We need a 200 W AC servo motor for builders of small robots. It drives one joint and is sold without gearbox or amplifier. The robot must know where its joint stands as soon as it is switched on, even if the joint was moved by hand while off, and nobody should have to change a battery. Both cables must unplug at the motor. An unbraked motor is enough now, but a braked version will follow and must take the same power plug.

The motor bolts to a metal plate, in air of 0 to 40 °C, and is stored down to -20 °C. It is a middle-priced product. The maker winds and assembles small motors. A moulding tool may have one side slide at most, and the winding must be soldered by hand from one open side.

| Item | Target or limit |
|---|---|
| Volume | 30,000 a year |
| Rated output | 200 W, 0.637 N m at 3000 rpm |
| Peak torque, top speed | 2.2 N m, 6000 rpm |
| Amplifier | 200 V three-phase, 1.5 A rated, 5.6 A peak; 5 V for the encoder |
| Shaft load, running | 200 N across, 20 mm ahead of the mounting face; 68 N along |
| Mounting | 60 mm square; four 5.5 mm holes on a 70 mm circle, M5 cap screws from the motor's side; pilot 50 h7, 3 mm high |
| Shaft end | 14 h6, ending 30 mm from the face, plain for at least 20 mm; M5 thread |
| Length behind the face | at most 85 mm |
| Sockets above the 60 mm square | at most 8 mm |
| Mass | at most 1.0 kg |
| Position | at least 100,000 steps a turn; at least 50,000 turns counted without stored power |
| Power plug | eight flat contacts, two rows 6 mm apart, 3 mm pitch; two M1.6 screws; 50 N pull |
| Protection | IP65, except the shaft passage |

# The design

**What the side load and the current fix**

Two things size this motor: the amplifier's current and the 200 N on the shaft. The current is 1.5 A for 0.637 N m, so I need at least 0.425 N m/A hot, with something over for friction and iron loss. The side load acts 20 mm ahead of the mounting face, and the bearings have to fit in a short body.

I take ten poles and twelve slots, with one coil on each tooth. Eight poles on the same slots would lower the winding factor from 0.933 to 0.866. With the same turns, that puts hot rated torque near 0.61 N m, which is too little. Four coils of 72 turns make 288 turns a phase. With about 1.05 T in the gap, the flux linkage is 288 × 0.933 × 1.05 T × 32.5 mm × 24.5 mm / 5 = 45 mWb, and 1.5 × 5 × √2 times that is 0.48 N m/A. Warm magnets lose about 7%, so 1.5 A gives about 0.66 N m before friction and iron loss. At 5.6 A the iron begins to saturate, and I expect 2.3 N m. At 6000 rpm the winding generates 0.476 / √3 × 628 = 173 V, or about 180 V with its own drops, under the 200 V supply.

Ten poles mean 500 Hz at top speed, so the core is 70 sheets of 0.35 mm electrical steel. The wire is 0.4 mm, 2.7 Ω a phase, and 1.4 mm stays open between coils for the winding needle. The rotor is a sintered steel core with ten neodymium arcs between its ribs, wrapped in 0.15 mm of glass fibre. At 6000 rpm each 3.5 g magnet pulls outward with about 20 N, which puts about 9 MPa in the wrap; glass banding bears several hundred. The free gap to the stator is 0.35 mm.

**A frame that grips the stator**

The losses, about 34 W at rated load, must reach the mounting plate, so the core has to sit tight in aluminium. One casting for flange and frame would save a joint. But 1.5° of draft over 38.5 mm is 1 mm a side, half of the 2 mm wall beside the stator. I use three pieces instead: a die-cast flange, a length of 6061-T6 extrusion and a die-cast rear bracket. Four M3 tie bolts hold them together. They run outside the bore, so no screw hole breaks the seal. The price is one more joint. Both joints have a spigot and an O-ring squeezed by 22%.

The frame's corners are cut back to 20.4 mm from the axis, which leaves 0.1 mm beside an 8.5 mm M5 head.

The core is 0.06 mm larger than its 56 mm seat. Heated to 160 °C, the frame opens by 56 × 140 × 23×10⁻⁶ = 0.18 mm and the stator slides in. Cold, the ring carries 0.06 / 56 × 70 GPa = 75 MPa on average, and I estimate 90 MPa in the thin flats. I relieve the last 4 mm of the seat, so the grip ends 5 mm ahead of the window for the power leads. Rated heat gives back about 0.04 mm of the fit. On a loosely toleranced pair it can open, and then the potting resin, bonded to the frame and keyed into its window, holds the core; 2.2 N m shears its rear ring by under 0.1 MPa.

**Bearings and shaft**

The front bearing, 17 × 35 × 8 mm, reaches forward into the pilot to shorten the overhang. Its centre is 22.6 mm behind the load and 41.4 mm ahead of the rear bearing's. The rear one (10 × 26 × 8 mm) therefore sees 200 × 22.6 / 41.4 = 109 N and the front one 309 N. Against a rating of about 6 kN, that is some 40,000 h at 3000 rpm from side load alone. Outward thrust and preload make it 0.56 × 309 + 1.9 × (68 + 38) = 374 N, and some 23,000 h. A lip takes thrust out of the motor, and a snap ring takes thrust into it. The front bearing is sealed, since the shaft has no other seal.

The C45 shaft is weakest at the 13.6 mm undercut by its shoulder: 200 N × 15 mm / 247 mm³ = 12 MPa in bending. Tripled for the notch that is 36 MPa, and C45 bears some 250 in rotating bending.

A wave washer of about 38 N preloads both bearings, so the rear outer ring must slide. In bare aluminium its seat would open by about 0.017 mm over 60 °C. I press in a ground steel sleeve, which limits that to about 0.007 mm.

**Counting turns without a battery**

A magnet sensor of 14 bits gives 16,384 steps, which is too few, so I take an optical disc for the angle within a turn. Mine has 512 lines; divided by 256 they make 131,072 steps.

For the turns, gears keep the count mechanically. Two counting gears would need some 224 teeth each to tell 50,000 turns apart, 67 mm across at module 0.3. Three gears of 43, 44 and 45 teeth round one 47-tooth pinion repeat only after 43 × 44 × 45 = 85,140 turns, and I use 65,536. Each turns a small magnet under a sensor on the encoder board; a fourth magnet sits on the main axis. The count holds while all errors stay below half a pinion tooth, 3.8°. I estimate 3.1° when warm and damp. For that reason the pinion sits on a knurl as well as on a flat.

The gears run in grease below a deck and the disc runs above it. A collar round the hub keeps grease and dust from the optics.

**Power and signals**

Loose leads would mean two joints a phase. Instead, three of the socket's brass blades run on through the frame's window into a ring-shaped board behind the stator. All 24 coil ends and three phase pins are soldered on its open back in one step, then potted. The earth blade has its own screw in the frame and stands 0.3 mm higher than the phases, so it makes first. Four blades stay spare for the brake. The socket's mould needs one slide, and so does the encoder cover's.

Four thin wires run from the encoder socket past the optics to a keyed plug on the board. Their slack lies behind the board, so the cover can be laid aside.

**Order of work**

The wound stator goes into the hot frame from the front. Earth blade, power socket and ring board follow, then resin. The rotor is balanced in its own bearings with the flange on, and the two go in together. The bracket closes the rear and the tie bolts are tightened. Pinion, gear base, disc and encoder board follow from behind, then the cover and the label. For service, four screws free the cover; with its three screws and the harness plug out, the board lifts off, because the LED's leads only plug into it. The potted stator can't be repaired.

**Check against the brief**

- Rated torque and 200 W: not shown. Hot copper takes 24 W of the 34 W; if the other 10 W is drag, it costs 10 / 314 = 0.03 N m and leaves 0.63 of the 0.66 N m. A slightly longer stack must be worked out, then tested; length and voltage have room for it. I expect the winding near 100 °C in air of 40 °C; its wire is class F.
- Peak torque: to be tested; 2.3 N m expected is a thin margin over 2.2.
- 6000 rpm on 200 V: to be tested; about 180 V needed.
- Shaft load: met for strength, 36 MPa of some 250 in the shaft and 374 N on the front bearing, rated about 6 kN. An inward thrust of 68 N exceeds the 38 N preload, so the shaft shifts by the front bearing's play; the disc's gap under that load is to be tested.
- Storage at -20 °C: met, by estimate, even for the tightest pairs of core and frame. A fit of 0.10 mm gains about 0.025 mm, and 0.125 / 56 × 70 GPa = 156 MPa on average. The thin flats carry a fifth more, about 190 MPa. In 6063-T6, with a proof stress of 170 MPa, they could yield slightly and lose some grip. At the nominal fit they reach only about 130 MPa. I therefore have the frame extruded in 6061-T6, whose proof stress of 240 MPa clears the 190; it is slower to extrude and carries heat a little less well.
- Unplugged cables, contacts for the brake, one slide a mould, soldering from one side: met. Encoder on 5 V: to be tested.
- Mounting and shaft end: met, except for the room beside the M5 heads. The pilot is 49.975 to 50.000 mm, the shaft 13.989 to 14.000 mm and plain for 23 mm. A knurled head may measure 8.72 mm, which leaves 24.75 - 20.4 - 4.36 = -0.01 mm even before paint, and pilot and plate fix the screws' places. The corner reliefs must go deeper.
- Length: met, 75 mm of 85. Sockets: met, 7 mm of 8. Mass: met, 0.84 kg of 1.0.
- Steps a turn: 131,072, to be tested on the receiver. Turns: 65,536 by tooth count; the 3.1° of error is to be tested.
- Power plug: contacts and screws fit. A 50 N pull at one nut puts about 45 N on each socket screw; the plastic round the nut is to be tested.
- IP65: to be tested.
- Volume: the castings, mouldings and stampings suit 30,000 a year; the winding rate is to be tested. Cost: not costed; parts and labour must be priced before release.

One weak spot remains. The encoder has one read head and no bearing of its own, so reversing the full side load shifts its reading by an estimated 3 arc minutes cold and 7 hot. A second head opposite the first would cancel most of that, at more cost and board space; the 44-tooth gear's bearings and sensor stand there now and would have to move. Where they could go among the board's posts and the base's screws has yet to be worked out, so the model has the single read head. Whether the robots can bear that shift is still to be asked of the buyer.

design.py (build123d, millimetres) builds the pieces and their assembly, and ends with product, the parts list, where each made piece names the folder of its shop programs. Its other words: bodies: what moves as one, the first standing still; joins: how the copies of a body hold; joints: a tree, each at 0 in the pose drawn; flexible: thin and springy; couples: gears, screws, belts and cables; cables: drawn only; order: each copy with the way it comes from, and how far; show: about six seconds of the product at work; stands: false if it is held, hung or bolted down; mounted: what a wall, door or bench holds; part_of: the larger machine; in_place: wound, tied or threaded where it sits; yearly: how many are made in a year; spec: the ratings, loads, sizes and flows of such a product; drives: what moves each axis; tools: tool points with their payload; tolerances: datums, sizes and fits that matter, by piece. Part 1 of 2:

FILE: design.py
"""200 W AC servo motor, 60 mm flange, with a batteryless multi-turn encoder.

Pieces on the motor's axis are built along Z, which points to the rear, with Y up.
A name that ends in _AT is a depth behind the mounting face. The sockets are built upright.
"""
from math import acos, cos, degrees, pi, radians, sin, sqrt, tan

from build123d import *


# ---- Outside
SIZE = 60
AXIS_Z = SIZE / 2
NOTCH, NOTCH_R, EDGE_R = 20.4, 4, 1.5  # corner reliefs for M5 mounting bolts
FLANGE_T, FLANGE_R = 6, 5
MOUNT_PCD, MOUNT_D, MOUNT_SINK = 70, 5.5, 5.9  # 60 mm servo flange
PILOT_D, PILOT_H, PILOT_BAND = 49.99, 3, (-0.015, 0.01)  # 50 h7
POCKET_R, POCKET_ANGLE = (20.2, 23.3), 70
THROAT_D = 22.5
FRAME_AT, BRACKET_AT, COVER_AT, END_AT = 8, 46.5, 51, 75
LABEL, LABEL_R, LABEL_AT, LABEL_Z = (23, 10, 0.1), 1, 28.7, 29.5
LEAD_IN = 0.3
CAST_DRAFT, CORE_DRAFT, MOULD_DRAFT = 1.5, 3, 1
SPIGOT_PLAY, GLUE_PLAY = 0.03, 0.03

# ---- Tie bolts and cover screws stand in alternate lobes
LOBE = (16.3, 26.3)
TIE_SEAT_AT, TIE_L, TIE_HOLE = 48.8, 45, 3.4
TIE_THREAD, TIE_DRILL = 5.2, 6.3
RELIEF_CORNER, RELIEF_R = (12.3, 23), 3.3

# ---- Bearings: bore, outside, width, inner ring's shoulder
FRONT_BEARING, FRONT_BEARING_AT = (17, 35, 8, 22.8), -1.4  # 16003, sealed: the shaft has no other seal
BORE_RING, BORE_GROOVE = (31.6, 1.2, 30), (36.2, 1.3)  # snap ring SB 35 (bore, thickness, gap) and its groove take the thrust into the motor
REAR_BEARING, REAR_BEARING_AT = (10, 26, 8, 15.1), 40  # 6000
SLEEVE_BORE, SLEEVE_D, SLEEVE_PRESS = REAR_BEARING[1] + 0.02, 28, 0.04  # as ground: pressing closes the bore to a sliding fit for the sprung outer ring
SLEEVE_PILOT = (27.9, 3.5)  # leads the sleeve in, and keeps the press fit off the pocket's stiff floor
SMALL_BEARING = (3, 7, 3, 4.3)  # 683
LIP_RELIEF = (31, 0.4)  # the lip touches the outer ring only
CLIP_GROOVE, CLIP_D, CLIP_T, CLIP_GAP, CLIP_TURN = (16.2, 1.1), 21, 1, 110, 115  # groove to DIN 471
WAVE_D, WAVE_T, WAVE_GAP, WAVE_FREE = (20.6, 25.6), 0.3, 1.2, 2  # 38 N; 23 to 53 N over all tolerances

# ---- Frame, spigots and seals
BORE_D, REAR_BORE_D = 56, 53
SEAT_RELIEF = (56.2, 4)  # ends the heat fit well ahead of the socket's window: 90 MPa in the flats, 130 at -20 C
CORD, GLAND_W, GLAND_DEPTH = 1, 1.3, 0.78  # turned: 22% squeeze
FRONT_SPIGOT_H, FRONT_SPIGOT_ID, FRONT_GLAND = 3, 52.2, 0.6
FRONT_BOSS_D, FRONT_FLOOR_AT, FRONT_NOSE_D, FRONT_NOSE_AT = 40.4, 3.5, 37, 8.9  # the land behind the snap ring bears 6 kN, four times what the bearing does
REAR_SPIGOT_H, REAR_SPIGOT_ID, REAR_GLAND = 2.6, 49.2, 0.4
REAR_BOSS_D, REAR_BOSS_AT, REAR_FLOOR_AT = 31.4, 40.5, 48
REGISTER_D, REGISTER_H, REAR_THROAT_D = 42.85, 0.8, 10
COVER_RING_D, COVER_CORD, COVER_GLAND = 48, 1.5, (48.8, 2, 1.18)  # groove's bore, width, depth: the ring clings by 1.7% stretch; 15 to 28% squeeze

# ---- Stator, 12 slots
# Four coils of 72 turns a phase, 2.7 ohm: 0.48 N m/A, and hot 0.66 N m at 1.5 A, 2.3 N m at 5.6 A, 180 V at 6000 rpm.
# At 200 W its 34 W of loss leave through frame and flange into the mounting plate; the winding reaches 100 C in air of 40 C.
SLOTS, FIRST_TOOTH = 12, 118  # a slot lies under the middle phase blade
SHEETS, SHEET_T = 70, 0.35
STACK, STACK_AT = SHEETS * SHEET_T, 12.8
STACK_END = STACK_AT + STACK
CORE_D, CORE_BORE = BORE_D + 0.06, 33  # heat fit: the hot frame gives up 0.04 of it
CORE_BAND = (-0.04, 0.04)  # as blanked
TOOTH_W, SHOE_W, SHOE_X, YOKE_X, SLOT_R = 4.5, 6.8, 17.5, 24.4, 0.25
LINER_T, LINER_OUT, LINER_MOUTH = 0.2, 0.7, 1.6
END_R, END_T, CROWN_T, CROWN_R = (16.65, 26.2), 0.8, 1.1, 0.25
GATE_FLAT_X = END_R[1] - 0.5  # a flat behind each tooth sinks the gates' vestiges inside the rim, clear of the frame's bore
INNER_CHEEK, OUTER_CHEEK = (16.65, 3.2, 2.8, 2.7), (25.3, 3, 2.2, 4)  # back, half width at the root and at the top, height
NEEDLE_WAY, WIRE_D, COIL_BUILD = 1.4, 0.45, 2.8  # seven layers at most
TAIL_R, TAIL_ANGLE, TAIL_HOLE, TAIL_OUT = 21.3, 6, 0.9, 0.35
RING_AT, RING_D, RING_T = STACK_END + OUTER_CHEEK[3], (32.6, 52.7), 1
PHASE_R, PHASE_HOLE = 25.3, 1
RESIN_R, RESIN_FRONT_AT, RESIN_COVER, RESIN_PLAY = (16.6, 25.6, 16), (9.7, 8.2), 1, 0.5  # bore, inside the front spigot, behind the rotor

# ---- Rotor, 10 poles
POLES, ROTOR_L, ROTOR_AT = 10, 25, 12.5
ROTOR_BORE, ROTOR_D, MAGNET_D, MAGNET_ANGLE = 18, 27, 32, 29
RIB_W, RIB_H, WRAP_T, ROTOR_CHAMFER = 1.5, 0.6, 0.15, 0.5
BALANCE_BORE, BALANCE_D, BALANCE_T = 18.1, 30, 1.5  # a cut 3 deep in the rim takes out 6 g mm; G2.5 at 6000 rpm allows 1

# ---- Shaft
SHAFT_D, SHAFT_OUT, SHOULDER_AT = 13.995, 30, -5  # 14 h6
END_THREAD, END_DRILL = 12, 15.5  # M5, depths
CENTRE_D = (9, 6.2)  # 120 degree guard round a 60 degree centre
K5, CORE_PRESS = 0.006, 0.03
SHAFT_BAND, FRONT_SEAT_BAND, REAR_SEAT_BAND = (-0.006, 0.005), (-0.005, 0.003), (-0.005, 0.001)  # on the sizes as drawn: 14 h6, 17 k5, 10 k5
COLLAR_D, REAR_SHOULDER_D, NECK_D, TAIL_D, TAIL_FLAT = 21, 13, 8, 5.98, 2.5
NECK_AT, GEAR_AT, SHAFT_END_AT = 48.6, 52.4, 62
UNDERCUT = (1.1, 0.2)

# ---- Encoder
MODULE, BACKLASH, ADDENDUM, DEDENDUM, GEAR_W = 0.3, 0.06, 0.9, 1.4, 2.2  # greased; room for moulded teeth that swell with heat and damp
PINION_Z, GEAR_Z, GEAR_ANGLES = 47, (43, 44, 45), (60, 180, 300)  # 43 x 44 x 45 = 85,140 turns are told apart, of which 65,536 are used
PINION_HUB, GEAR_PRESS = (8.6, 4.4), 0.06  # shut in between the shaft's shoulder and the disc hub
TAIL_KNURL_AT, TAIL_KNURL_W = GEAR_AT + GEAR_W, 2  # straight knurl under the pinion's hub: keeps its angle when heat and damp widen its bore
BASE_D, BASE_ID, DECK_AT, DECK_T, DECK_HOLE = 46, 43, 55.2, 1.4, 9.6  # a gauge in the deck's hole centres it on the shaft
DECK_TOP = DECK_AT + DECK_T
MAZE_D, MAZE_H = (11.8, 13.6), 1.5  # a collar round the disc hub keeps the gears' grease and dust from the optics
GUARD_R, GUARD_T, GUARD_GAP, KEY_SLOT = 22.3, 1.5, 0.2, 3.6  # a wall up to the board keeps the harness from the disc
TOWER_D, TOWER_TOP_AT, TOWER_STEP_D = 9.8, 62, 5.9
TOWER_FLOOR_AT = TOWER_TOP_AT - 2 * SMALL_BEARING[2]
BASE_SCREWS, BASE_BOSS_D, BASE_HOLE = ((18, 145), (18, 335)), 5.6, 2.9
POST_R, POST_ANGLES, POST_D, POST_HOLE, POST_DEPTH = 18.8, (28, 125, 245), 4.8, 1.9, 6.4
PEG_R, PEG_ANGLES, PEG_BOSS_D, PEG_HOLE, PEG_PLAY, PEG_H = 19.6, (0, 210), 3, 1.5, 0.04, 3.6  # they locate the board, and lead it onto the LED's leads
TRACK_R, LED_D, LED_SEAT_D, LED_SEAT_H, LED_PITCH, LED_LEAD_R = 8.8, 3.8, 5.7, 2.5, 2.54, 13.8
LED_LEAD, LED_SOCKET_H, LED_INSERTED, LED_GUIDE_T = 0.45, 4.2, 3, 1.2
HUB_D, HUB_BORE, HUB_AT, HUB_FLOOR_AT, SET_SCREW_AT, SET_SCREW = 11, 6, 57.2, 62.5, 59.7, (2.5, 3)
DISC_D, DISC_BORE, DISC_T, DISC_PLAY = 20.4, 8, 1, 0.2
RECEIVER_H, OPTICAL_GAP = 0.9, 0.4  # the chrome faces the receiver; the hub slides to a gauge on the posts
SENSE_MAGNET, MAGNET_POCKET, SENSE_AT = (4, 2), 4.1, 65.4
JOURNAL_D, KNURL_D, CUP_D, CUP_LAND = SMALL_BEARING[0] - 0.02, 2.6, 5.7, (4.2, 0.4)  # the knurl passes through the bearings
BOARD_AT, BOARD_D, BOARD_T, BOARD_HOLE, LED_HOLE, BOARD_NOTCH = 67, 43, 1, 2.4, 0.9, (7, 16.8)
DISC_AT = BOARD_AT - RECEIVER_H - OPTICAL_GAP - DISC_T
HEADER_Y, HEADER, PLUG_OUT = 9.5, (6, 4.25, 2.9), 2.2  # JST SH, 4 ways

# ---- Encoder cover
FOOT_H, LOBE_H, LOBE_FROM, LOBE_EDGE_R, BOLT_ROOM = 5, 7, 8, 1, 1.8
COVER_R, COVER_EDGE_R, COVER_ROOM_R, COVER_WALL = (25.4, 24.7), 2.5, (23.3, 22.8), 1.8
MOAT_R, MOAT_FLOOR, COVER_SEAT, COVER_CBORE = 27.6, 3.2, 4, 5
SEAT_Z, SEAT_X, SEAT_END_AT = 59.7, (-1.9, 8.4), 66
NUT_XY, NUT_BOSS_W, NUT_BOSS_R, NUT_D, NUT_L = (6, 67.5), 4.8, 2, 3, 3
SIGNAL_XY, SIGNAL, WELL, WELL_DEPTH = (1.9, 61), (6.8, 9.4, 4.3), (5, 7), 9
SIGNAL_PITCH, SIGNAL_OFFSET, SIGNAL_PIN, SIGNAL_STUB = (1.5, 1.6), -0.3, 0.45, 2.5

# ---- Power socket
POWER_XY, PLATE, PLATE_R = (7.2, 36.7), (24.6, 18.6, 2.5), 1
POWER_CORNERS = (20.6, 13.8)  # on one diagonal the socket's screws, on the other the nuts for its plug's
POWER_SCREW_L, POWER_SINK, POWER_THREAD, POWER_DRILL = 4, 0.3, 2.35, 2.9  # M1.6, blind and flat-bottomed holes
POWER_NUT = (1.6, 2.6, PLATE[2])
SHROUD, SHROUD_Y, SHROUD_R = (14.7, 12.7, 7), -1.75, 0.8
CHAMBER, CHAMBER_FLOOR, ROWS = (12.9, 4.1), 2.4, (-5, 1)
KEYWAY, KEYWAY_X = (1.4, 0.7), 3
BLADE_PITCH, BLADE_T, BLADE_W, BLADE_TOP = 3, 0.4, 2.4, 6.4
BARB_W, BARB = 3.2, (0.9, 2)
LEG_W, SOLDER_PIN_W, SOLDER_PIN_OUT = 1.2, 0.7, 0.3  # each phase blade runs on into the connection board
WINDOW, WINDOW_XY, WINDOW_R, WINDOW_DEPTH = (10.8, 5), (-1.5, 4.1), 1.6, 7  # behind the stack
TONGUE, TONGUE_Y = (10.5, 2.9, 3), 3.15  # sheathes the phases through the frame's wall
EARTH_XY, EARTH_LEADS_BY, EARTH_FOOT, EARTH_HOLE, EARTH_BEND_R = (7.7, 2.6), 0.3, (5.1, 5.6, 2.6), 2.7, 0.4  # earth makes first and breaks last
EARTH_POCKET, EARTH_POCKET_X, EARTH_POCKET_R = (8.6, 5.8, 1.4), 6.1, 2.7  # clocks the blade's foot
EARTH_SCREW_L, EARTH_THREAD, EARTH_DRILL, LOCK_WASHER = 5, 4.7, 5.4, (2.6, 5.1, 0.6)  # M2.5
EARTH_SLOT, EARTH_RECESS = (1, 3), (5.2, 1.2)

MOTOR = Plane(origin=(0, 0, AXIS_Z), x_dir=(-1, 0, 0), z_dir=(0, 1, 0))
ON_FLOOR = (Align.CENTER, Align.CENTER, Align.MIN)
HANGING = (Align.CENTER, Align.CENTER, Align.MAX)


def polar(r, angle):
    return r * cos(radians(angle)), r * sin(radians(angle))


def pinwheel(x, y):
    return [(x, y), (-y, x), (-x, -y), (y, -x)]


def slope(angle):
    return tan(radians(angle))


SLOT_ANGLE = 360 / SLOTS
TIE_POINTS = pinwheel(*LOBE)
COVER_POINTS = pinwheel(-LOBE[0], LOBE[1])
MOUNT_POINTS = pinwheel(*polar(MOUNT_PCD / 2, 45))
BASE_POINTS = [polar(*p) for p in BASE_SCREWS]
POST_POINTS = [polar(POST_R, a) for a in POST_ANGLES]
TOOTH_ANGLES = [FIRST_TOOTH - k * SLOT_ANGLE for k in range(SLOTS)]
PEG_POINTS = [polar(PEG_R, a) for a in PEG_ANGLES]
COUNTER_POINTS = [polar(MODULE * (PINION_Z + z) / 2, a) for z, a in zip(GEAR_Z, GEAR_ANGLES)]
LED_POINTS = [(LED_LEAD_R, s * LED_PITCH / 2) for s in (-1, 1)]
POWER_SCREWS, POWER_NUTS = ([(s * POWER_CORNERS[0] / 2, s * way * POWER_CORNERS[1] / 2) for s in (-1, 1)] for way in (-1, 1))
BLADE_POINTS = [((k - 1.5) * BLADE_PITCH, y) for y in ROWS for k in range(4)]  # four spares, U, V, W, earth
PHASE_POINTS = [(-POWER_XY[0] - x, sqrt(PHASE_R ** 2 - (POWER_XY[0] + x) ** 2)) for x, y in BLADE_POINTS[4:7]]
PIN_POINTS = [(SIGNAL_OFFSET + i * SIGNAL_PITCH[0] / 2, (k - 1.5) * SIGNAL_PITCH[1]) for k in range(4) for i in (-1, 1)]
FRAME_L = BRACKET_AT - FRAME_AT
BRACKET_T = COVER_AT - BRACKET_AT
COLLAR_AT = FRONT_BEARING_AT + FRONT_BEARING[2]
WAVE_AT = REAR_BEARING_AT + REAR_BEARING[2]
SLEEVE_L = WAVE_AT + WAVE_GAP - REAR_BOSS_AT
BALANCE_AT = (ROTOR_AT - BALANCE_T, ROTOR_AT + ROTOR_L)


# ---- Sketches

def half_section(points):
    """(radius, z) corners, for a revolve about Z."""
    with BuildSketch(Plane.XZ) as sketch:
        Polygon(*points, align=None)
    return sketch.sketch


def body_outline(z=0):
    """The square with four relieved corners that flange neck, frame, bracket and cover share."""
    with BuildSketch(Plane.XY.offset(z)) as sketch:
        Rectangle(SIZE, 2 * NOTCH)
        Rectangle(2 * NOTCH, SIZE)
        fillet(sketch.vertices().filter_by(lambda v: abs(abs(v.X) - abs(v.Y)) < 0.01), NOTCH_R)
        fillet(sketch.vertices().filter_by(lambda v: max(abs(v.X), abs(v.Y)) > SIZE / 2 - 0.01), EDGE_R)
    return sketch.sketch


def bolt_reliefs(z):
    """Room round the four tie bolts' heads, open to the outside."""
    side = 14
    with BuildSketch(Plane.XY.offset(z)) as sketch:
        with Locations(*pinwheel(RELIEF_CORNER[0] + side / 2, RELIEF_CORNER[1] + side / 2)):
            RectangleRounded(side, side, RELIEF_R)
    return sketch.sketch


def sector(r0, r1, angle, middle=0, z=0):
    a, b = middle - angle / 2, middle + angle / 2
    with BuildSketch(Plane.XY.offset(z)) as sketch:
        with BuildLine():
            ThreePointArc(polar(r1, a), polar(r1, middle), polar(r1, b))
            Line(polar(r1, b), polar(r0, b))
            ThreePointArc(polar(r0, b), polar(r0, middle), polar(r0, a))
            Line(polar(r0, a), polar(r1, a))
        make_face()
    return sketch.sketch


def gear_outline(teeth):
    """20 degree involute teeth, the first on +X."""
    pitch = MODULE * teeth / 2
    base, tip, root = pitch * cos(radians(20)), pitch + ADDENDUM * MODULE, pitch - DEDENDUM * MODULE

    def half(r):
        pressure = acos(min(base / r, 1))
        return degrees((pi * MODULE / 2 - BACKLASH) / (2 * pitch) + slope(20) - radians(20) - tan(pressure) + pressure)

    with BuildSketch() as sketch:
        with BuildLine():
            for k in range(teeth):
                a, step = k * 360 / teeth, 360 / teeth
                for side in (-1, 1):
                    ThreePointArc(*[polar(r, a + side * half(r)) for r in (root, pitch, tip)])
                Line(polar(tip, a - half(tip)), polar(tip, a + half(tip)))
                Line(polar(root, a + half(root)), polar(root, a + step - half(root)))
        make_face()
    return sketch.sketch


# ---- Housing

def pilot_pocket():
    (inner, outer), lean = POCKET_R, PILOT_H * slope(CORE_DRAFT)
    with BuildPart() as part:
        with BuildSketch(Plane.XZ.rotated((0, 0, -POCKET_ANGLE / 2))) as section:
            Polygon((inner, -PILOT_H), (outer, -PILOT_H), (outer - lean, 0), (inner + lean, 0), align=None)
            fillet(section.vertices().group_by(Axis.Y)[-1], 0.6)
        revolve(axis=Axis.Z, revolution_arc=POCKET_ANGLE)
    return part.part


def make_front_flange():
    """Origin: the mounting face."""
    seat, spigot, top = (FRONT_BEARING[1] + GLUE_PLAY) / 2, (BORE_D - SPIGOT_PLAY) / 2, FRAME_AT + FRONT_SPIGOT_H
    gland, groove = FRAME_AT + FRONT_GLAND, BORE_D / 2 - GLAND_DEPTH
    lip, c = FRONT_BEARING_AT - LIP_RELIEF[1], LEAD_IN
    with BuildPart() as part:
        with BuildSketch(Plane.XY.offset(FLANGE_T)):
            RectangleRounded(SIZE, SIZE, FLANGE_R)
        extrude(amount=-FLANGE_T, taper=CAST_DRAFT)
        extrude(body_outline(FLANGE_T), FRAME_AT - FLANGE_T)
        revolve(half_section([(0, -PILOT_H), (PILOT_D / 2 - 0.5, -PILOT_H), (PILOT_D / 2, 0.5 - PILOT_H), (PILOT_D / 2, 0), (0, 0)]), Axis.Z)
        # Spigot with its O-ring groove
        revolve(half_section([(FRONT_SPIGOT_ID / 2, FRAME_AT), (spigot, FRAME_AT), (spigot, gland), (groove, gland), (groove, gland + GLAND_W), (spigot, gland + GLAND_W),
                              (spigot, top - c), (spigot - c, top), (FRONT_SPIGOT_ID / 2, top)]), Axis.Z)
        # Room for the coil ends
        lean = (FRAME_AT - FRONT_FLOOR_AT) * slope(CORE_DRAFT)
        room = [(FRONT_BOSS_D / 2, FRAME_AT), (FRONT_BOSS_D / 2 + lean, FRONT_FLOOR_AT), (FRONT_SPIGOT_ID / 2 - lean, FRONT_FLOOR_AT), (FRONT_SPIGOT_ID / 2, FRAME_AT)]
        revolve(half_section([*room, (FRONT_SPIGOT_ID / 2 + FRONT_SPIGOT_H * slope(CORE_DRAFT), top), (FRONT_BOSS_D / 2, top)]), Axis.Z, mode=Mode.SUBTRACT)
        fillet(part.edges().filter_by(GeomType.CIRCLE).filter_by_position(Axis.Z, FRONT_FLOOR_AT, FRONT_FLOOR_AT), 1)
        # The boss's nose, then throat, lip, bearing seat and the snap ring's groove
        revolve(half_section([(0, FRAME_AT), (FRONT_BOSS_D / 2, FRAME_AT), (FRONT_NOSE_D / 2, FRONT_NOSE_AT), (0, FRONT_NOSE_AT)]), Axis.Z)
        revolve(half_section([(0, -PILOT_H), (THROAT_D / 2, -PILOT_H), (THROAT_D / 2, lip), (LIP_RELIEF[0] / 2, lip), (LIP_RELIEF[0] / 2, FRONT_BEARING_AT),
                              (seat, FRONT_BEARING_AT), (seat, FRONT_NOSE_AT - c), (seat + c, FRONT_NOSE_AT), (0, FRONT_NOSE_AT)]), Axis.Z, mode=Mode.SUBTRACT)
        with Locations((0, 0, COLLAR_AT)):
            Cylinder(BORE_GROOVE[0] / 2, BORE_GROOVE[1], align=ON_FLOOR, mode=Mode.SUBTRACT)
        with PolarLocations(0, 4):
            add(pilot_pocket(), mode=Mode.SUBTRACT)
        with Locations(*[Location(p, (180, 0, 0)) for p in MOUNT_POINTS]):
            CounterSinkHole(MOUNT_D / 2, MOUNT_SINK / 2, 2 * FLANGE_T, 90)
        with Locations(*[(x, y, FRAME_AT) for x, y in TIE_POINTS]):
            Cylinder(3 / 2, TIE_THREAD, align=HANGING, mode=Mode.SUBTRACT)
            Cylinder(2.5 / 2, TIE_DRILL, align=HANGING, mode=Mode.SUBTRACT)
    return part.part


def frame_openings():
    """The phases' window and the earth blade's pocket, in the power socket's coordinates."""
    with BuildPart() as part:
        with BuildSketch():
            with Locations(WINDOW_XY):
                RectangleRounded(*WINDOW, WINDOW_R)
        extrude(amount=-WINDOW_DEPTH)
        with BuildSketch():
            with Locations((EARTH_POCKET_X, EARTH_XY[1])):
                RectangleRounded(*EARTH_POCKET[:2], EARTH_POCKET_R)
        extrude(amount=-EARTH_POCKET[2])
    return part.part


def make_frame():
    """Origin: its front face."""
    c, step = LEAD_IN, STACK_END - FRAME_AT
    top = Plane(origin=(-POWER_XY[0], SIZE / 2, POWER_XY[1] - FRAME_AT), x_dir=(-1, 0, 0), z_dir=(0, 1, 0))
    with BuildPart() as part:
        extrude(body_outline(), FRAME_L)
        # Stator seat with its shoulder, and the rear spigot's bore
        revolve(half_section([(0, 0), (BORE_D / 2 + c, 0), (BORE_D / 2, 2 * c), (BORE_D / 2, step), (REAR_BORE_D / 2, step),
                              (REAR_BORE_D / 2, FRAME_L - c), (REAR_BORE_D / 2 + c, FRAME_L), (0, FRAME_L)]), Axis.Z, mode=Mode.SUBTRACT)
        with Locations((0, 0, step)):
            Cylinder(SEAT_RELIEF[0] / 2, SEAT_RELIEF[1], align=HANGING, mode=Mode.SUBTRACT)
        with Locations(*TIE_POINTS):
            Hole(TIE_HOLE / 2)
        with Locations(top):
            add(frame_openings(), mode=Mode.SUBTRACT)
            with Locations(*POWER_SCREWS):
                Cylinder(1.6 / 2, POWER_THREAD, align=HANGING, mode=Mode.SUBTRACT)
                Cylinder(1.25 / 2, POWER_DRILL, align=HANGING, mode=Mode.SUBTRACT)
            with Locations((*EARTH_XY, -EARTH_POCKET[2])):
                Cylinder(2.5 / 2, EARTH_THREAD, align=HANGING, mode=Mode.SUBTRACT)
                Cylinder(2.05 / 2, EARTH_DRILL, align=HANGING, mode=Mode.SUBTRACT)
    return part.part


def make_rear_bracket():
    """Origin: the face that meets the frame."""
    spigot, groove, c = (REAR_BORE_D - SPIGOT_PLAY) / 2, REAR_BORE_D / 2 - GLAND_DEPTH, LEAD_IN
    boss, floor, seat = REAR_BOSS_AT - BRACKET_AT, REAR_FLOOR_AT - BRACKET_AT, SLEEVE_D / 2
    pocket, back, draft = WAVE_AT + WAVE_GAP - BRACKET_AT, BRACKET_T + REGISTER_H, slope(CORE_DRAFT)
    with BuildPart() as part:
        extrude(body_outline(), BRACKET_T, taper=CAST_DRAFT)
        extrude(bolt_reliefs(TIE_SEAT_AT - BRACKET_AT), BRACKET_T, taper=-CORE_DRAFT, mode=Mode.SUBTRACT)
        # Spigot with its O-ring groove, bearing boss and the encoder's register
        revolve(half_section([(0, 0), (spigot, 0), (spigot, -REAR_GLAND), (groove, -REAR_GLAND), (groove, -REAR_GLAND - GLAND_W), (spigot, -REAR_GLAND - GLAND_W),
                              (spigot, c - REAR_SPIGOT_H), (spigot - c, -REAR_SPIGOT_H), (REAR_BOSS_D / 2, -REAR_SPIGOT_H), (REAR_BOSS_D / 2, boss), (0, boss)]), Axis.Z)
        revolve(half_section([(0, BRACKET_T), (REGISTER_D / 2, BRACKET_T), (REGISTER_D / 2, back - c), (REGISTER_D / 2 - c, back), (0, back)]), Axis.Z)
        revolve(half_section([(REAR_BOSS_D / 2 - (floor - boss) * draft, boss), (REAR_BOSS_D / 2, floor), (REAR_SPIGOT_ID / 2 - (floor + REAR_SPIGOT_H) * draft, floor),
                              (REAR_SPIGOT_ID / 2, -REAR_SPIGOT_H), (REAR_SPIGOT_ID / 2, boss)]), Axis.Z, mode=Mode.SUBTRACT)
        fillet(part.edges().filter_by(GeomType.CIRCLE).filter_by_position(Axis.Z, floor, floor), 0.8)
        revolve(half_section([(0, boss), (seat + c, boss), (seat, boss + c), (seat, pocket), (REAR_THROAT_D / 2, pocket), (REAR_THROAT_D / 2, back), (0, back)]),
                Axis.Z, mode=Mode.SUBTRACT)
        with Locations(*TIE_POINTS):
            Hole(TIE_HOLE / 2)
        with Locations(*COVER_POINTS, *BASE_POINTS):
            Hole(2.5 / 2)
    return part.part


def make_bearing_sleeve():
    """Lines the rear bearing's pocket, and goes in pilot first. Origin: its mouth."""
    fit, pilot, step = (SLEEVE_D + SLEEVE_PRESS) / 2, SLEEVE_PILOT[0] / 2, SLEEVE_L - SLEEVE_PILOT[1]
    with BuildPart() as part:
        revolve(half_section([(0, 0), (fit, 0), (fit, step - LEAD_IN), (pilot, step), (pilot, SLEEVE_L), (0, SLEEVE_L)]), Axis.Z)
        chamfer(part.edges().filter_by(GeomType.CIRCLE).sort_by(Axis.Z)[-1], LEAD_IN)
        Hole(SLEEVE_BORE / 2)
        chamfer(part.edges().filter_by(GeomType.CIRCLE).group_by(Axis.Z)[0].sort_by(SortBy.RADIUS)[0], LEAD_IN)
    return part.part


def cover_room():
    """Half section of the cover's inside."""
    top = END_AT - COVER_AT - COVER_WALL
    with BuildSketch(Plane.XZ) as sketch:
        Polygon((0, 0), (COVER_ROOM_R[0] + LEAD_IN, 0), (COVER_ROOM_R[0], 2 * LEAD_IN), (COVER_ROOM_R[1], top), (0, top), align=None)
        fillet(sketch.vertices().group_by(Axis.Y)[-1].sort_by(Axis.X)[-1], 0.8)
    return sketch.sketch


def seat_plane(x, depth):
    """On the encoder socket's seat, in the cover's coordinates."""
    return Plane(origin=(-x, SEAT_Z - AXIS_Z, depth - COVER_AT), x_dir=(-1, 0, 0), z_dir=(0, 1, 0))


def well_outline():
    """The harness's way through the cover."""
    with BuildSketch(seat_plane(*SIGNAL_XY)) as sketch:
        RectangleRounded(*WELL, 0.6)
    return sketch.sketch


def make_encoder_cover():
    """Origin: the face that meets the bracket."""
    length, draft, seat = END_AT - COVER_AT, slope(MOULD_DRAFT), SEAT_Z - AXIS_Z
    with BuildPart() as part:
        extrude(body_outline(), LOBE_H, taper=MOULD_DRAFT)
        fillet(part.edges().group_by(Axis.Z)[-1], LOBE_EDGE_R)
        with BuildSketch(Plane.XY.offset(FOOT_H)):  # the foot is lower between its lobes
            Rectangle(2 * LOBE_FROM, SIZE + 2)
            Rectangle(SIZE + 2, 2 * LOBE_FROM)
        extrude(amount=LOBE_H, taper=-MOULD_DRAFT, mode=Mode.SUBTRACT)
        extrude(bolt_reliefs(BOLT_ROOM), BOLT_ROOM + 1, dir=(0, 0, -1), taper=-MOULD_DRAFT, mode=Mode.SUBTRACT)
        # Cored out round the cup
        revolve(half_section([(0, MOAT_FLOOR), (MOAT_R, MOAT_FLOOR), (MOAT_R + LOBE_H * draft, MOAT_FLOOR + LOBE_H), (0, MOAT_FLOOR + LOBE_H)]), Axis.Z, mode=Mode.SUBTRACT)
        with BuildSketch(Plane.XZ) as cup:
            Polygon((0, MOAT_FLOOR), (COVER_R[0], MOAT_FLOOR), (COVER_R[1], length), (0, length), align=None)
            fillet(cup.vertices().group_by(Axis.Y)[-1].sort_by(Axis.X)[-1], COVER_EDGE_R)
        revolve(axis=Axis.Z)
        # Seat of the encoder socket, with the boss for its plug's nut
        nut_end = NUT_XY[1] + NUT_BOSS_W / 2 - COVER_AT
        seat_end, left, right, boss = SEAT_END_AT - COVER_AT, SEAT_X[0], SEAT_X[1], SEAT_X[1] - NUT_BOSS_W
        with BuildSketch(seat_plane(0, COVER_AT)) as pad:
            Polygon((left - seat_end * draft, 1), (right + nut_end * draft, 1), (right, nut_end), (boss, nut_end), (boss - (nut_end - seat_end) * draft, seat_end), (left, seat_end), align=None)
            fillet(pad.vertices().filter_by(lambda v: abs(v.Y - seat_end) < 0.01), 0.8)
            fillet(pad.vertices().group_by(Axis.Y)[-1], NUT_BOSS_R)
        extrude(amount=COVER_ROOM_R[1] - 2 - seat)
        revolve(cover_room(), Axis.Z, mode=Mode.SUBTRACT)
        extrude(well_outline(), -WELL_DEPTH, taper=MOULD_DRAFT, mode=Mode.SUBTRACT)
        with Locations(seat_plane(*NUT_XY)):
            Cylinder(NUT_D / 2, NUT_L + 1, align=HANGING, mode=Mode.SUBTRACT)
        with BuildSketch():  # O-ring groove
            Circle(COVER_GLAND[0] / 2 + COVER_GLAND[1])
            Circle(COVER_GLAND[0] / 2, mode=Mode.SUBTRACT)
        extrude(amount=COVER_GLAND[2], mode=Mode.SUBTRACT)
        with Locations(*[(x, y, COVER_SEAT) for x, y in COVER_POINTS + TIE_POINTS]):
            Cone(COVER_CBORE / 2, COVER_CBORE / 2 + LOBE_H * draft, LOBE_H, align=ON_FLOOR, mode=Mode.SUBTRACT)
        with Locations(*COVER_POINTS):
            Cone(2.9 / 2, 2.9 / 2 + COVER_SEAT * draft, COVER_SEAT, align=ON_FLOOR, mode=Mode.SUBTRACT)
    return part.part


def make_label():
    with BuildPart() as part:
        with BuildSketch():
            RectangleRounded(*LABEL[:2], LABEL_R)
        extrude(amount=LABEL[2])
    return part.part


# ---- Stator

def slot_corners():
    """One slot, between the tooth on +X and the next."""
    half = TOOTH_W / 2
    side = [(CORE_BORE / 2 - 1, SHOE_W / 2), (SHOE_X, SHOE_W / 2), (SHOE_X, half), (YOKE_X, half)]
    other = [tuple(Vector(x, -y).rotate(Axis.Z, SLOT_ANGLE))[:2] for x, y in reversed(side)]
    return [*side, (YOKE_X, YOKE_X * slope(SLOT_ANGLE / 2)), *other]


def slot_outline():
    with BuildSketch() as slot:
        Polygon(*slot_corners(), align=None)
        fillet(slot.vertices().filter_by(lambda v: SHOE_X < Vector(v).length < Vector(SHOE_X, SHOE_W / 2).length - 0.1 or YOKE_X < Vector(v).length < YOKE_X + 0.5), SLOT_R)
    return slot.sketch


def make_lamination():
    with BuildPart() as part:
        with BuildSketch():
            Circle(CORE_D / 2)
            Circle(CORE_BORE / 2, mode=Mode.SUBTRACT)
            with PolarLocations(0, SLOTS, FIRST_TOOTH):
                add(slot_outline(), mode=Mode.SUBTRACT)
        extrude(amount=SHEET_T)
    return part.part


def make_slot_liner():
    """Folded paper that lines one slot and stands out into both end insulators. Origin: the middle of the stack."""
    with BuildPart() as part:
        with BuildSketch() as section:
            Polygon((SHOE_X, SHOE_X * slope(SLOT_ANGLE / 2)), *slot_corners()[2:-2], align=None)
            fillet(section.vertices(), 2 * LINER_T)
            offset(amount=-LINER_T, mode=Mode.SUBTRACT)
            with PolarLocations(SHOE_X, 1, SLOT_ANGLE / 2):
                Rectangle(4, LINER_MOUTH, mode=Mode.SUBTRACT)
        extrude(amount=STACK / 2 + LINER_OUT, both=True)
    return part.part


def bobbin_end():
    """The crown that the wire runs over, between two cheeks, for the tooth on +X."""
    with BuildPart() as part:
        with BuildSketch(Plane.YZ.offset(SHOE_X - 0.3)) as crown:
            with Locations((0, END_T)):
                Rectangle(TOOTH_W, CROWN_T - END_T, align=(Align.CENTER, Align.MIN))
            fillet(crown.vertices().group_by(Axis.Y)[-1], CROWN_R)
        extrude(amount=YOKE_X - SHOE_X + 0.6)
        for face, (back, root, top, height) in ((SHOE_X, INNER_CHEEK), (YOKE_X, OUTER_CHEEK)):
            thin = (height - END_T) * slope(MOULD_DRAFT / 2)
            with BuildSketch(Plane.XY.offset(END_T)):
                with Locations(((face + back) / 2, 0)):
                    Rectangle(abs(face - back), 2 * root)
            with BuildSketch(Plane.XY.offset(height)):
                with Locations(((face + back) / 2, 0)):
                    Rectangle(abs(face - back) - 2 * thin, 2 * top)
            loft()
    return part.part


def make_end_insulator():
    """Covers one end of the core. Origin: the core's end face, with a tooth on +X."""
    with BuildPart() as part:
        with BuildSketch():
            Circle(END_R[1])
            RegularPolygon(GATE_FLAT_X, SLOTS, major_radius=False, rotation=SLOT_ANGLE / 2, mode=Mode.INTERSECT)
            Circle(END_R[0] - 0.05, mode=Mode.SUBTRACT)
            with PolarLocations(0, SLOTS):
                add(slot_outline(), mode=Mode.SUBTRACT)
        extrude(amount=END_T)
        with PolarLocations(0, SLOTS):
            add(bobbin_end())
    return part.part


def make_coil():
    """72 turns on the tooth on +X, wound through the needle's way, both ends led to the connection board. Origin: the middle of the stack."""
    core_w, core_l, corner = TOOTH_W + 2 * LINER_T, STACK + 2 * CROWN_T, CROWN_R + LINER_T
    lean, taken = slope(SLOT_ANGLE / 2), NEEDLE_WAY / 2 / cos(radians(SLOT_ANGLE / 2)) + core_w / 2
    with BuildPart() as part:
        for x in (SHOE_X + 1.5 * LINER_T, (COIL_BUILD + taken) / lean, YOKE_X - 1.5 * LINER_T):
            build = min(x * lean - taken, COIL_BUILD)
            with BuildSketch(Plane.YZ.offset(x)):
                RectangleRounded(core_w + 2 * build, core_l + 2 * build, build + corner)
        loft(ruled=True)
        with BuildSketch(Plane.YZ):
            RectangleRounded(core_w, core_l, corner)
        extrude(amount=YOKE_X, mode=Mode.SUBTRACT)
        with BuildSketch(Plane.XY.offset(core_l / 2 + 1)):
            with Locations(*[polar(TAIL_R, a) for a in (-TAIL_ANGLE, TAIL_ANGLE)]):
                Circle(WIRE_D / 2)
        extrude(amount=OUTER_CHEEK[3] - CROWN_T - 1 + RING_T + TAIL_OUT)
    return part.part


def make_connection_board():
    with BuildPart() as part:
        with BuildSketch():
            Circle(RING_D[1] / 2)
            Circle(RING_D[0] / 2, mode=Mode.SUBTRACT)
            with Locations(*[polar(TAIL_R, a + s * TAIL_ANGLE) for a in TOOTH_ANGLES for s in (-1, 1)]):
                Circle(TAIL_HOLE / 2, mode=Mode.SUBTRACT)
            with Locations(*PHASE_POINTS):
                Circle(PHASE_HOLE / 2, mode=Mode.SUBTRACT)
        extrude(amount=RING_T)
    return part.part


def make_encapsulation():
    """Buries coil ends, board, solder and earth screw, seals the socket's window and leads the heat to the wall. Origin: the middle of the stack.

    It is cast in the frame between two plugs that stop on the frame's end faces, and any surplus runs off through a riser.
    """
    (bore, spigot, neck), end, wall = RESIN_R, STACK / 2, REAR_BORE_D / 2
    near, far, rim = (z - STACK_AT - end for z in (*RESIN_FRONT_AT, FRAME_AT + FRONT_SPIGOT_H + RESIN_PLAY))
    board, back = end + OUTER_CHEEK[3], end + OUTER_CHEEK[3] + RING_T + RESIN_COVER
    insulator, liner = Pos(0, 0, end) * make_end_insulator(), make_slot_liner()
    with BuildPart() as tooth:
        front = [(bore, near), (SHOE_X + 0.2, near), (TAIL_R + 0.4, far), (spigot, far), (spigot, rim), (BORE_D / 2, rim), (BORE_D / 2, -end), (bore, -end)]
        rear = [(bore, end), (wall, end), (wall, back), (neck, back), (neck, board - RESIN_COVER), (bore, board - RESIN_COVER)]
        for section in (front, rear):
            revolve(half_section(section).rotate(Axis.Z, -SLOT_ANGLE / 2), Axis.Z, SLOT_ANGLE)
        for inside in (insulator, FLIP * insulator, liner, Rot(0, 0, -SLOT_ANGLE) * liner, make_coil(), Pos(0, 0, board) * make_ring(*RING_D, RING_T)):
            add(inside, mode=Mode.SUBTRACT)
    socket = at(STACK_AT + end).inverse() * POWER
    with BuildPart() as under_socket:
        add([frame_openings(), earth_room()])
        add(socket.inverse() * Solid.make_cylinder((wall + RING_D[1] / 2) / 2, STACK), mode=Mode.SUBTRACT)
        add([tongue(), *earth_terminal()], mode=Mode.SUBTRACT)
    with BuildPart() as part:
        with PolarLocations(0, SLOTS, FIRST_TOOTH):
            add(tooth.solids().sort_by(SortBy.VOLUME)[-2:])
        with PolarLocations((SHOE_X + YOKE_X) / 2, SLOTS, FIRST_TOOTH + SLOT_ANGLE / 2):  # the needle's ways; the rest of each slot fills too
            Box(YOKE_X - SHOE_X, NEEDLE_WAY - 0.1, STACK)
        with Locations(socket):
            add(under_socket.part)
            add([place * piece for place, piece in zip(blade_places()[4:], phase_blades())], mode=Mode.SUBTRACT)
    return part.solids().sort_by(SortBy.VOLUME)[-1]


# ---- Rotor

FRONT_SEAT_D, CORE_SEAT_D, REAR_SEAT_D = FRONT_BEARING[0] + K5, ROTOR_BORE + CORE_PRESS, REAR_BEARING[0] + K5
CORE_SEAT_END = BALANCE_AT[1] + BALANCE_T
# Diameter, from, to
SHAFT_STEPS = [(SHAFT_D, -SHAFT_OUT, SHOULDER_AT), (FRONT_SEAT_D, SHOULDER_AT, COLLAR_AT), (COLLAR_D, COLLAR_AT, BALANCE_AT[0]), (CORE_SEAT_D, BALANCE_AT[0], CORE_SEAT_END),
               (REAR_SHOULDER_D, CORE_SEAT_END, REAR_BEARING_AT), (REAR_SEAT_D, REAR_BEARING_AT, NECK_AT), (NECK_D, NECK_AT, GEAR_AT), (TAIL_D, GEAR_AT, SHAFT_END_AT)]
SHAFT_CHAMFERS = [0.5, 0.5, 0.3, 0.5, 0.3, 0.4, 0.3, 0.4]
# Floor diameter, from, width: the retaining ring's groove, then the grinding undercuts
SHAFT_GROOVES = [(CLIP_GROOVE[0], FRONT_BEARING_AT - CLIP_GROOVE[1], CLIP_GROOVE[1]),
                 *[(round(d) - 2 * UNDERCUT[1], at, UNDERCUT[0]) for d, at in ((SHAFT_D, SHOULDER_AT - UNDERCUT[0]), (FRONT_SEAT_D, COLLAR_AT - UNDERCUT[0]),
                                                                              (CORE_SEAT_D, BALANCE_AT[0]), (REAR_SEAT_D, REAR_BEARING_AT), (TAIL_D, GEAR_AT))]]


def make_shaft():
    """Origin: the motor's mounting face."""
    outline = []
    for (d, a, b), c in zip(SHAFT_STEPS, SHAFT_CHAMFERS):
        outline += [(d / 2 - c, a), (d / 2, a + c)] if a <= COLLAR_AT else [(d / 2, a)]
        outline += [(d / 2, b - c), (d / 2 - c, b)] if b > COLLAR_AT else [(d / 2, b)]
    guard = -SHAFT_OUT + (CENTRE_D[0] - CENTRE_D[1]) / 2 / slope(60)
    centre = [(0, END_DRILL - SHAFT_OUT + 2.1 / slope(59)), (2.1, END_DRILL - SHAFT_OUT), (2.1, END_THREAD - SHAFT_OUT), (2.5, END_THREAD - SHAFT_OUT),
              (2.5, guard + (CENTRE_D[1] / 2 - 2.5) / slope(30)), (CENTRE_D[1] / 2, guard), (CENTRE_D[0] / 2, -SHAFT_OUT)]
    with BuildPart() as part:
        revolve(half_section([*centre, *outline, (0, SHAFT_END_AT)]), Axis.Z)
        for d, at, width in SHAFT_GROOVES:
            revolve(half_section([(d / 2, at), (d / 2 + 1, at), (d / 2 + 1, at + width), (d / 2, at + width)]), Axis.Z, mode=Mode.SUBTRACT)
        with Locations((0, TAIL_FLAT, GEAR_AT)):  # flat for pinion and set screw
            Box(TAIL_D, 1, SHAFT_END_AT - GEAR_AT, align=(Align.CENTER, Align.MIN, Align.MIN), mode=Mode.SUBTRACT)
    return part.part


def rotor_outline():
    with BuildSketch() as sketch:
        Circle(ROTOR_D / 2)
        with PolarLocations(ROTOR_D / 2, POLES, 180 / POLES):
            RectangleRounded(2 * RIB_H, RIB_W, 0.25)
    return sketch.sketch


def make_rotor_core():
    """Ribs space the magnets and take their torque; the bore is reamed."""
    with BuildPart() as part:
        extrude(rotor_outline(), ROTOR_L)
        Hole(ROTOR_BORE / 2)
        chamfer(part.edges().filter_by(GeomType.CIRCLE).filter_by(lambda e: abs(e.radius - ROTOR_BORE / 2) < 0.01), ROTOR_CHAMFER)
    return part.part


def make_rotor_magnet():
    with BuildPart() as part:
        extrude(sector(ROTOR_D / 2 + 0.02, MAGNET_D / 2, MAGNET_ANGLE), ROTOR_L, dir=(0, 0, 1))
    return part.part


def make_ring(bore, outside, length):
    with BuildPart() as part:
        Cylinder(outside / 2, length, align=ON_FLOOR)
        Hole(bore / 2)
    return part.part


def make_magnet_wrap():
    return make_ring(MAGNET_D, MAGNET_D + 2 * WRAP_T, ROTOR_L)


def make_balance_ring():
    """One at each end of the core; its rim is cut away where the finished rotor is heavy."""
    return make_ring(BALANCE_BORE, BALANCE_D, BALANCE_T)


def make_inner_ring(bore, outside, width, shoulder):
    with BuildPart() as part:
        Cylinder(shoulder / 2, width, align=ON_FLOOR)
        Hole(bore / 2)
        chamfer(part.edges().filter_by(GeomType.CIRCLE).sort_by(SortBy.RADIUS)[:2], min(0.3, bore / 30))
        with Locations((0, 0, width / 2)):  # raceway
            Torus((bore + outside) / 4, (outside - bore) / 7 + 0.02, mode=Mode.SUBTRACT)
    return part.part


def make_outer_ring(bore, outside, width, shoulder):
    """With the balls and both seals, which stand back from its faces."""
    r, land, c = shoulder / 2 + 0.05, (outside + bore - shoulder) / 2, min(0.3, bore / 30)
    with BuildPart() as part:
        revolve(half_section([(r, 0.3), (land, 0.3), (land, 0), (outside / 2 - c, 0), (outside / 2, c), (outside / 2, width - c), (outside / 2 - c, width),
                              (land, width), (land, width - 0.3), (r, width - 0.3)]), Axis.Z)
        with Locations((0, 0, width / 2)):  # the balls' path
            Torus((bore + outside) / 4, (outside - bore) / 7)
    return part.part


def make_retaining_ring():
    with BuildPart() as part:
        extrude(sector(CLIP_GROOVE[0] / 2, CLIP_D / 2, 360 - CLIP_GAP, 180), CLIP_T, dir=(0, 0, 1))
    return part.part


def make_bore_ring():
    """Behind the front bearing's outer ring."""
    bore, thickness, gap = BORE_RING
    with BuildPart() as part:
        extrude(sector(bore / 2, BORE_GROOVE[0] / 2, 360 - gap, 180), thickness, dir=(0, 0, 1))
    return part.part


def make_wave_washer():
    """Three waves, drawn at their free height."""
    rise, low = (WAVE_FREE - WAVE_T) / 2, (WAVE_GAP - WAVE_T) / 2
    rims = [Edge.make_spline([Vector(*polar(d / 2, a), low + rise * cos(radians(3 * a))) for a in range(0, 360, 10)], periodic=True) for d in WAVE_D]
    with BuildPart() as part:
        add(Solid.extrude(Face.make_surface_from_curves(*rims), (0, 0, WAVE_T)))
    return part.part


# ---- Encoder

def bay_outline(grow):
    """The harness's way past the optics, under the board's notch."""
    width, floor = BOARD_NOTCH
    with BuildSketch(Plane.XY.offset(DECK_TOP - COVER_AT)) as sketch:
        with Locations((-SIGNAL_XY[0], floor - grow)):
            RectangleRounded(width + 2 * grow, GUARD_R, 1 + grow, align=(Align.CENTER, Align.MIN))
    return sketch.sketch


def guard_wall():
    """Round the optics, and inward round the harness's bay."""
    top, height = DECK_TOP - COVER_AT, BOARD_AT - GUARD_GAP - DECK_TOP
    lean = height * slope(MOULD_DRAFT)
    with BuildPart() as room:
        with Locations((0, 0, top)):
            Cone(GUARD_R - GUARD_T, GUARD_R - GUARD_T + lean, height, align=ON_FLOOR)
        extrude(bay_outline(GUARD_T), height, taper=MOULD_DRAFT, mode=Mode.SUBTRACT)
    with BuildPart() as part:
        with Locations((0, 0, top)):
            Cone(GUARD_R, GUARD_R - lean, height, align=ON_FLOOR)
        add(room.part, mode=Mode.SUBTRACT)
        extrude(bay_outline(0), height, taper=-MOULD_DRAFT, mode=Mode.SUBTRACT)
        with BuildSketch(Plane.XY.offset(top + MAZE_H)):  # way of the set screw and its key
            with Locations((0, -GUARD_R)):
                Rectangle(KEY_SLOT, 4 * GUARD_T)
        extrude(amount=height, taper=-MOULD_DRAFT, mode=Mode.SUBTRACT)
    return part.part

def make_encoder_base():
    """Gear chamber below the deck, optics above it. Origin: its rim, on the bracket."""
    deck, top, tower, posts = (z - COVER_AT for z in (DECK_AT, DECK_TOP, TOWER_TOP_AT, BOARD_AT))
    draft, seat, floor, c = slope(MOULD_DRAFT), (SMALL_BEARING[1] + GLUE_PLAY) / 2, TOWER_FLOOR_AT - COVER_AT, LEAD_IN
    guard, peg = posts - GUARD_GAP, (PEG_HOLE - PEG_PLAY) / 2
    with BuildPart() as part:
        revolve(half_section([(BASE_ID / 2, 0), (BASE_D / 2, 0), (BASE_D / 2 - (top - LEAD_IN) * draft, top - LEAD_IN), (BASE_D / 2 - top * draft - LEAD_IN, top),
                              (DECK_HOLE / 2, top), (DECK_HOLE / 2, deck), (BASE_ID / 2 - (deck - 1) * draft, deck), (BASE_ID / 2, 1)]), Axis.Z)
        add(guard_wall())
        with Locations((0, 0, top)):
            add(make_ring(*MAZE_D, MAZE_H))
        for r, angle in BASE_SCREWS:
            with BuildSketch(Plane.XY.offset(deck)):
                with PolarLocations(r, 1, angle):
                    Circle(BASE_BOSS_D / 2)
                    Rectangle(BASE_ID / 2 + 0.5 - r, 1.4, align=(Align.MIN, Align.CENTER))
            extrude(amount=REGISTER_H - deck, taper=MOULD_DRAFT)
        with Locations(*[(x, y, REGISTER_H) for x, y in BASE_POINTS]):
            Cone(BASE_HOLE / 2, BASE_HOLE / 2 + top * draft, top, align=ON_FLOOR, mode=Mode.SUBTRACT)
        for r, angles, d, end in ((POST_R, POST_ANGLES, POST_D, posts), (PEG_R, PEG_ANGLES, PEG_BOSS_D, guard)):  # posts and the pegs' bosses, webbed to the wall
            root = d + 2 * (end - top) * draft
            for angle in angles:
                with BuildSketch(Plane.XY.offset(top)):
                    with PolarLocations(r, 1, angle):
                        Circle(root / 2)
                        Rectangle(GUARD_R - GUARD_T / 2 - r, root, align=(Align.MIN, Align.CENTER))
                extrude(amount=end - top, taper=MOULD_DRAFT)
        for x, y in PEG_POINTS:
            revolve(half_section([(0, guard), (peg, guard), (peg, posts + BOARD_T), (peg - c, posts + PEG_H), (0, posts + PEG_H)]).moved(Pos(x, y)), Axis((x, y, 0), (0, 0, 1)))
        with Locations(*[(x, y, top) for x, y in COUNTER_POINTS]):
            Cone(TOWER_D / 2, TOWER_D / 2 - (tower - top) * draft, tower - top, align=ON_FLOOR)
        for x, y in COUNTER_POINTS:  # one milled seat for each pair of bearings
            bore = [(0, deck), (TOWER_STEP_D / 2, deck), (TOWER_STEP_D / 2, floor), (seat, floor), (seat, tower - c), (seat + c, tower), (0, tower)]
            revolve(half_section(bore).moved(Pos(x, y)), Axis((x, y, 0), (0, 0, 1)), mode=Mode.SUBTRACT)
        with Locations(*[(x, y, posts) for x, y in POST_POINTS]):
            Cone(POST_HOLE / 2 - POST_DEPTH * draft / 2, POST_HOLE / 2, POST_DEPTH, align=HANGING, mode=Mode.SUBTRACT)
        with Locations(*[(x, y, deck) for x, y in POST_POINTS]):
            Cone(1.3, 1.1, posts - POST_DEPTH - deck - 1.4, align=ON_FLOOR, mode=Mode.SUBTRACT)
        with BuildSketch(Plane.XY.offset(top)):  # seat of the LED, open toward its leads
            with Locations((TRACK_R, 0)):
                Circle(LED_SEAT_D / 2)
                Circle((LED_D + 0.1) / 2, mode=Mode.SUBTRACT)
            with Locations((TRACK_R + 0.8, 0)):
                Rectangle(LED_SEAT_D, LED_SEAT_D, align=(Align.MIN, Align.CENTER), mode=Mode.SUBTRACT)
        extrude(amount=LED_SEAT_H)
        with BuildSketch(Plane.XY.offset(top)):  # a T holds its leads upright and apart, up to the board's socket
            with Locations((LED_LEAD_R + LED_LEAD / 2, 0)):
                Rectangle(LED_GUIDE_T, 2 * LED_PITCH, align=(Align.MIN, Align.CENTER))
                Rectangle(LED_GUIDE_T, LED_PITCH - LED_LEAD, align=(Align.MAX, Align.CENTER))
        extrude(amount=posts - LED_SOCKET_H - c - top, taper=MOULD_DRAFT / 2)
    return part.part


def pinion_lead_in():
    with BuildPart() as part:
        Cone(TAIL_D / 2 + LEAD_IN, TAIL_FLAT - 0.1, TAIL_D / 2 + LEAD_IN - TAIL_FLAT + 0.1, align=ON_FLOOR)
    return part.part


def make_pinion():
    with BuildPart() as part:
        extrude(gear_outline(PINION_Z), GEAR_W)
        Cylinder(PINION_HUB[0] / 2, PINION_HUB[1], align=ON_FLOOR)
        with BuildSketch():
            Circle((TAIL_D - GEAR_PRESS) / 2)
            with Locations((0, TAIL_FLAT)):
                Rectangle(TAIL_D, 1, align=(Align.CENTER, Align.MIN), mode=Mode.SUBTRACT)
        extrude(amount=PINION_HUB[1], mode=Mode.SUBTRACT)
        add(pinion_lead_in(), mode=Mode.SUBTRACT)
    return part.part


def make_counting_gear(teeth):
    """Its hub reaches up to the lower bearing's inner ring."""
    bore, top = (KNURL_D - GEAR_PRESS) / 2, TOWER_FLOOR_AT - GEAR_AT
    with BuildPart() as part:
        extrude(gear_outline(teeth), GEAR_W)
        with Locations((0, 0, GEAR_W)):
            Cone(CUP_LAND[0] / 2 + 0.4, CUP_LAND[0] / 2, top - GEAR_W, align=ON_FLOOR)
        revolve(half_section([(0, 0), (bore, 0), (bore, top - 0.2), (bore + 0.2, top), (0, top)]), Axis.Z, mode=Mode.SUBTRACT)
    return part.part


def make_gear_a():
    return make_counting_gear(GEAR_Z[0])


def make_gear_b():
    return make_counting_gear(GEAR_Z[1])


def make_gear_c():
    return make_counting_gear(GEAR_Z[2])


def make_counting_shaft():
    """Knurled for its gear; the cup carries a magnet. Origin: the gear's end."""
    r, knurl, c = JOURNAL_D / 2, KNURL_D / 2, LEAD_IN
    step, land, top = (z - GEAR_AT for z in (TOWER_FLOOR_AT, TOWER_TOP_AT, SENSE_AT))
    with BuildPart() as part:
        revolve(half_section([(0, 0), (knurl - c, 0), (knurl, c), (knurl, step), (r, step + r - knurl), (r, land), (CUP_LAND[0] / 2, land), (CUP_LAND[0] / 2, land + CUP_LAND[1]),
                              (CUP_D / 2, land + CUP_LAND[1]), (CUP_D / 2, top), (0, top)]), Axis.Z)
        with Locations((0, 0, top)):
            Cylinder(MAGNET_POCKET / 2, SENSE_MAGNET[1], align=HANGING, mode=Mode.SUBTRACT)
    return part.part


def make_disc_hub():
    """Origin: its open end."""
    seat, top, floor, c = DISC_AT - HUB_AT, SENSE_AT - HUB_AT, HUB_FLOOR_AT - HUB_AT, LEAD_IN
    spigot, bore, pocket = (DISC_BORE - DISC_PLAY) / 2, HUB_BORE / 2, MAGNET_POCKET / 2
    with BuildPart() as part:
        revolve(half_section([(0, floor), (bore, floor), (bore, c), (bore + c, 0), (HUB_D / 2 - c, 0), (HUB_D / 2, c), (HUB_D / 2, seat), (spigot, seat),
                              (spigot, top - c), (spigot - c, top), (pocket, top), (pocket, top - SENSE_MAGNET[1]), (0, top - SENSE_MAGNET[1])]), Axis.Z)
        with Locations(Plane(origin=(0, 0, SET_SCREW_AT - HUB_AT), z_dir=(0, 1, 0))):
            Cylinder(SET_SCREW[0] / 2, HUB_D, align=ON_FLOOR, mode=Mode.SUBTRACT)
    return part.part


def make_code_disc():
    return make_ring(DISC_BORE, DISC_D, DISC_T)


def make_sense_magnet():
    with BuildPart() as part:
        Cylinder(SENSE_MAGNET[0] / 2, SENSE_MAGNET[1], align=ON_FLOOR)
        chamfer(part.edges().filter_by(GeomType.CIRCLE), 0.15)
    return part.part


def make_led():
    """Its two leads run out along the deck and up into the board's socket."""
    reach = LED_LEAD_R - TRACK_R
    with BuildPart() as part:
        Cylinder(3 / 2, 6, align=ON_FLOOR)
        fillet(part.edges().sort_by(Axis.Z)[-1], 1.4)
        Cylinder(LED_D / 2, 1.2, align=ON_FLOOR)
        with Locations(*[(0, y) for x, y in LED_POINTS]):
            Box(reach, LED_LEAD, LED_LEAD, align=(Align.MIN, Align.CENTER, Align.MIN))
        with Locations(*[(reach, y) for x, y in LED_POINTS]):
            Box(LED_LEAD, LED_LEAD, BOARD_AT - LED_SOCKET_H + LED_INSERTED - DECK_TOP, align=ON_FLOOR)
    return part.part


def make_led_socket():
    """Two spring contacts behind funnels. Origin: the face that lies on the board."""
    with BuildPart() as part:
        Box(LED_PITCH, 2 * LED_PITCH, LED_SOCKET_H, align=HANGING)
        with GridLocations(1, LED_PITCH, 1, 2):
            Cylinder(0.5 / 2, BOARD_T + 0.8, align=ON_FLOOR)
            with Locations((0, 0, -LED_SOCKET_H)):
                Cone(0.8, 0.1, 0.7, align=ON_FLOOR, mode=Mode.SUBTRACT)
                Box(LED_LEAD, LED_LEAD, LED_INSERTED + 0.5, align=ON_FLOOR, mode=Mode.SUBTRACT)
    return part.part


def make_encoder_board():
    with BuildPart() as part:
        with BuildSketch():
            Circle(BOARD_D / 2)
            with Locations(*POST_POINTS):
                Circle(BOARD_HOLE / 2, mode=Mode.SUBTRACT)
            with Locations(*PEG_POINTS):
                Circle(PEG_HOLE / 2, mode=Mode.SUBTRACT)
            with Locations(*LED_POINTS):
                Circle(LED_HOLE / 2, mode=Mode.SUBTRACT)
            with Locations((-SIGNAL_XY[0], BOARD_NOTCH[1])):
                RectangleRounded(BOARD_NOTCH[0], 10, 1, align=(Align.CENTER, Align.MIN), mode=Mode.SUBTRACT)
        extrude(amount=BOARD_T)
    return part.part


PLUG_TONGUE = (HEADER[0] - 1.2, 2.8, HEADER[2] - 1.2)


def make_header():
    """Origin: under its mouth, which looks along +Y."""
    with BuildPart() as part:
        Box(*HEADER, align=(Align.CENTER, Align.MAX, Align.MIN))
        with Locations((0, 0, HEADER[2] / 2)):
            Box(*PLUG_TONGUE, align=(Align.CENTER, Align.MAX, Align.CENTER), mode=Mode.SUBTRACT)
        with Locations((1, 0, (HEADER[2] + PLUG_TONGUE[2]) / 2)):  # keyway
            Box(0.7, PLUG_TONGUE[1], 0.6, align=(Align.CENTER, Align.MAX, Align.CENTER), mode=Mode.SUBTRACT)
    return part.part


def make_plug():
    with BuildPart() as part:
        Box(PLUG_TONGUE[0] + 0.06, *PLUG_TONGUE[1:], align=(Align.CENTER, Align.MAX, Align.CENTER))
        with Locations((1, 0, PLUG_TONGUE[2] / 2)):  # key
            Box(0.6, PLUG_TONGUE[1], 0.5, align=(Align.CENTER, Align.MAX, Align.CENTER))
        Box(HEADER[0] - 1, PLUG_OUT, HEADER[2] - 0.3, align=(Align.CENTER, Align.MIN, Align.CENTER))
    return part.part
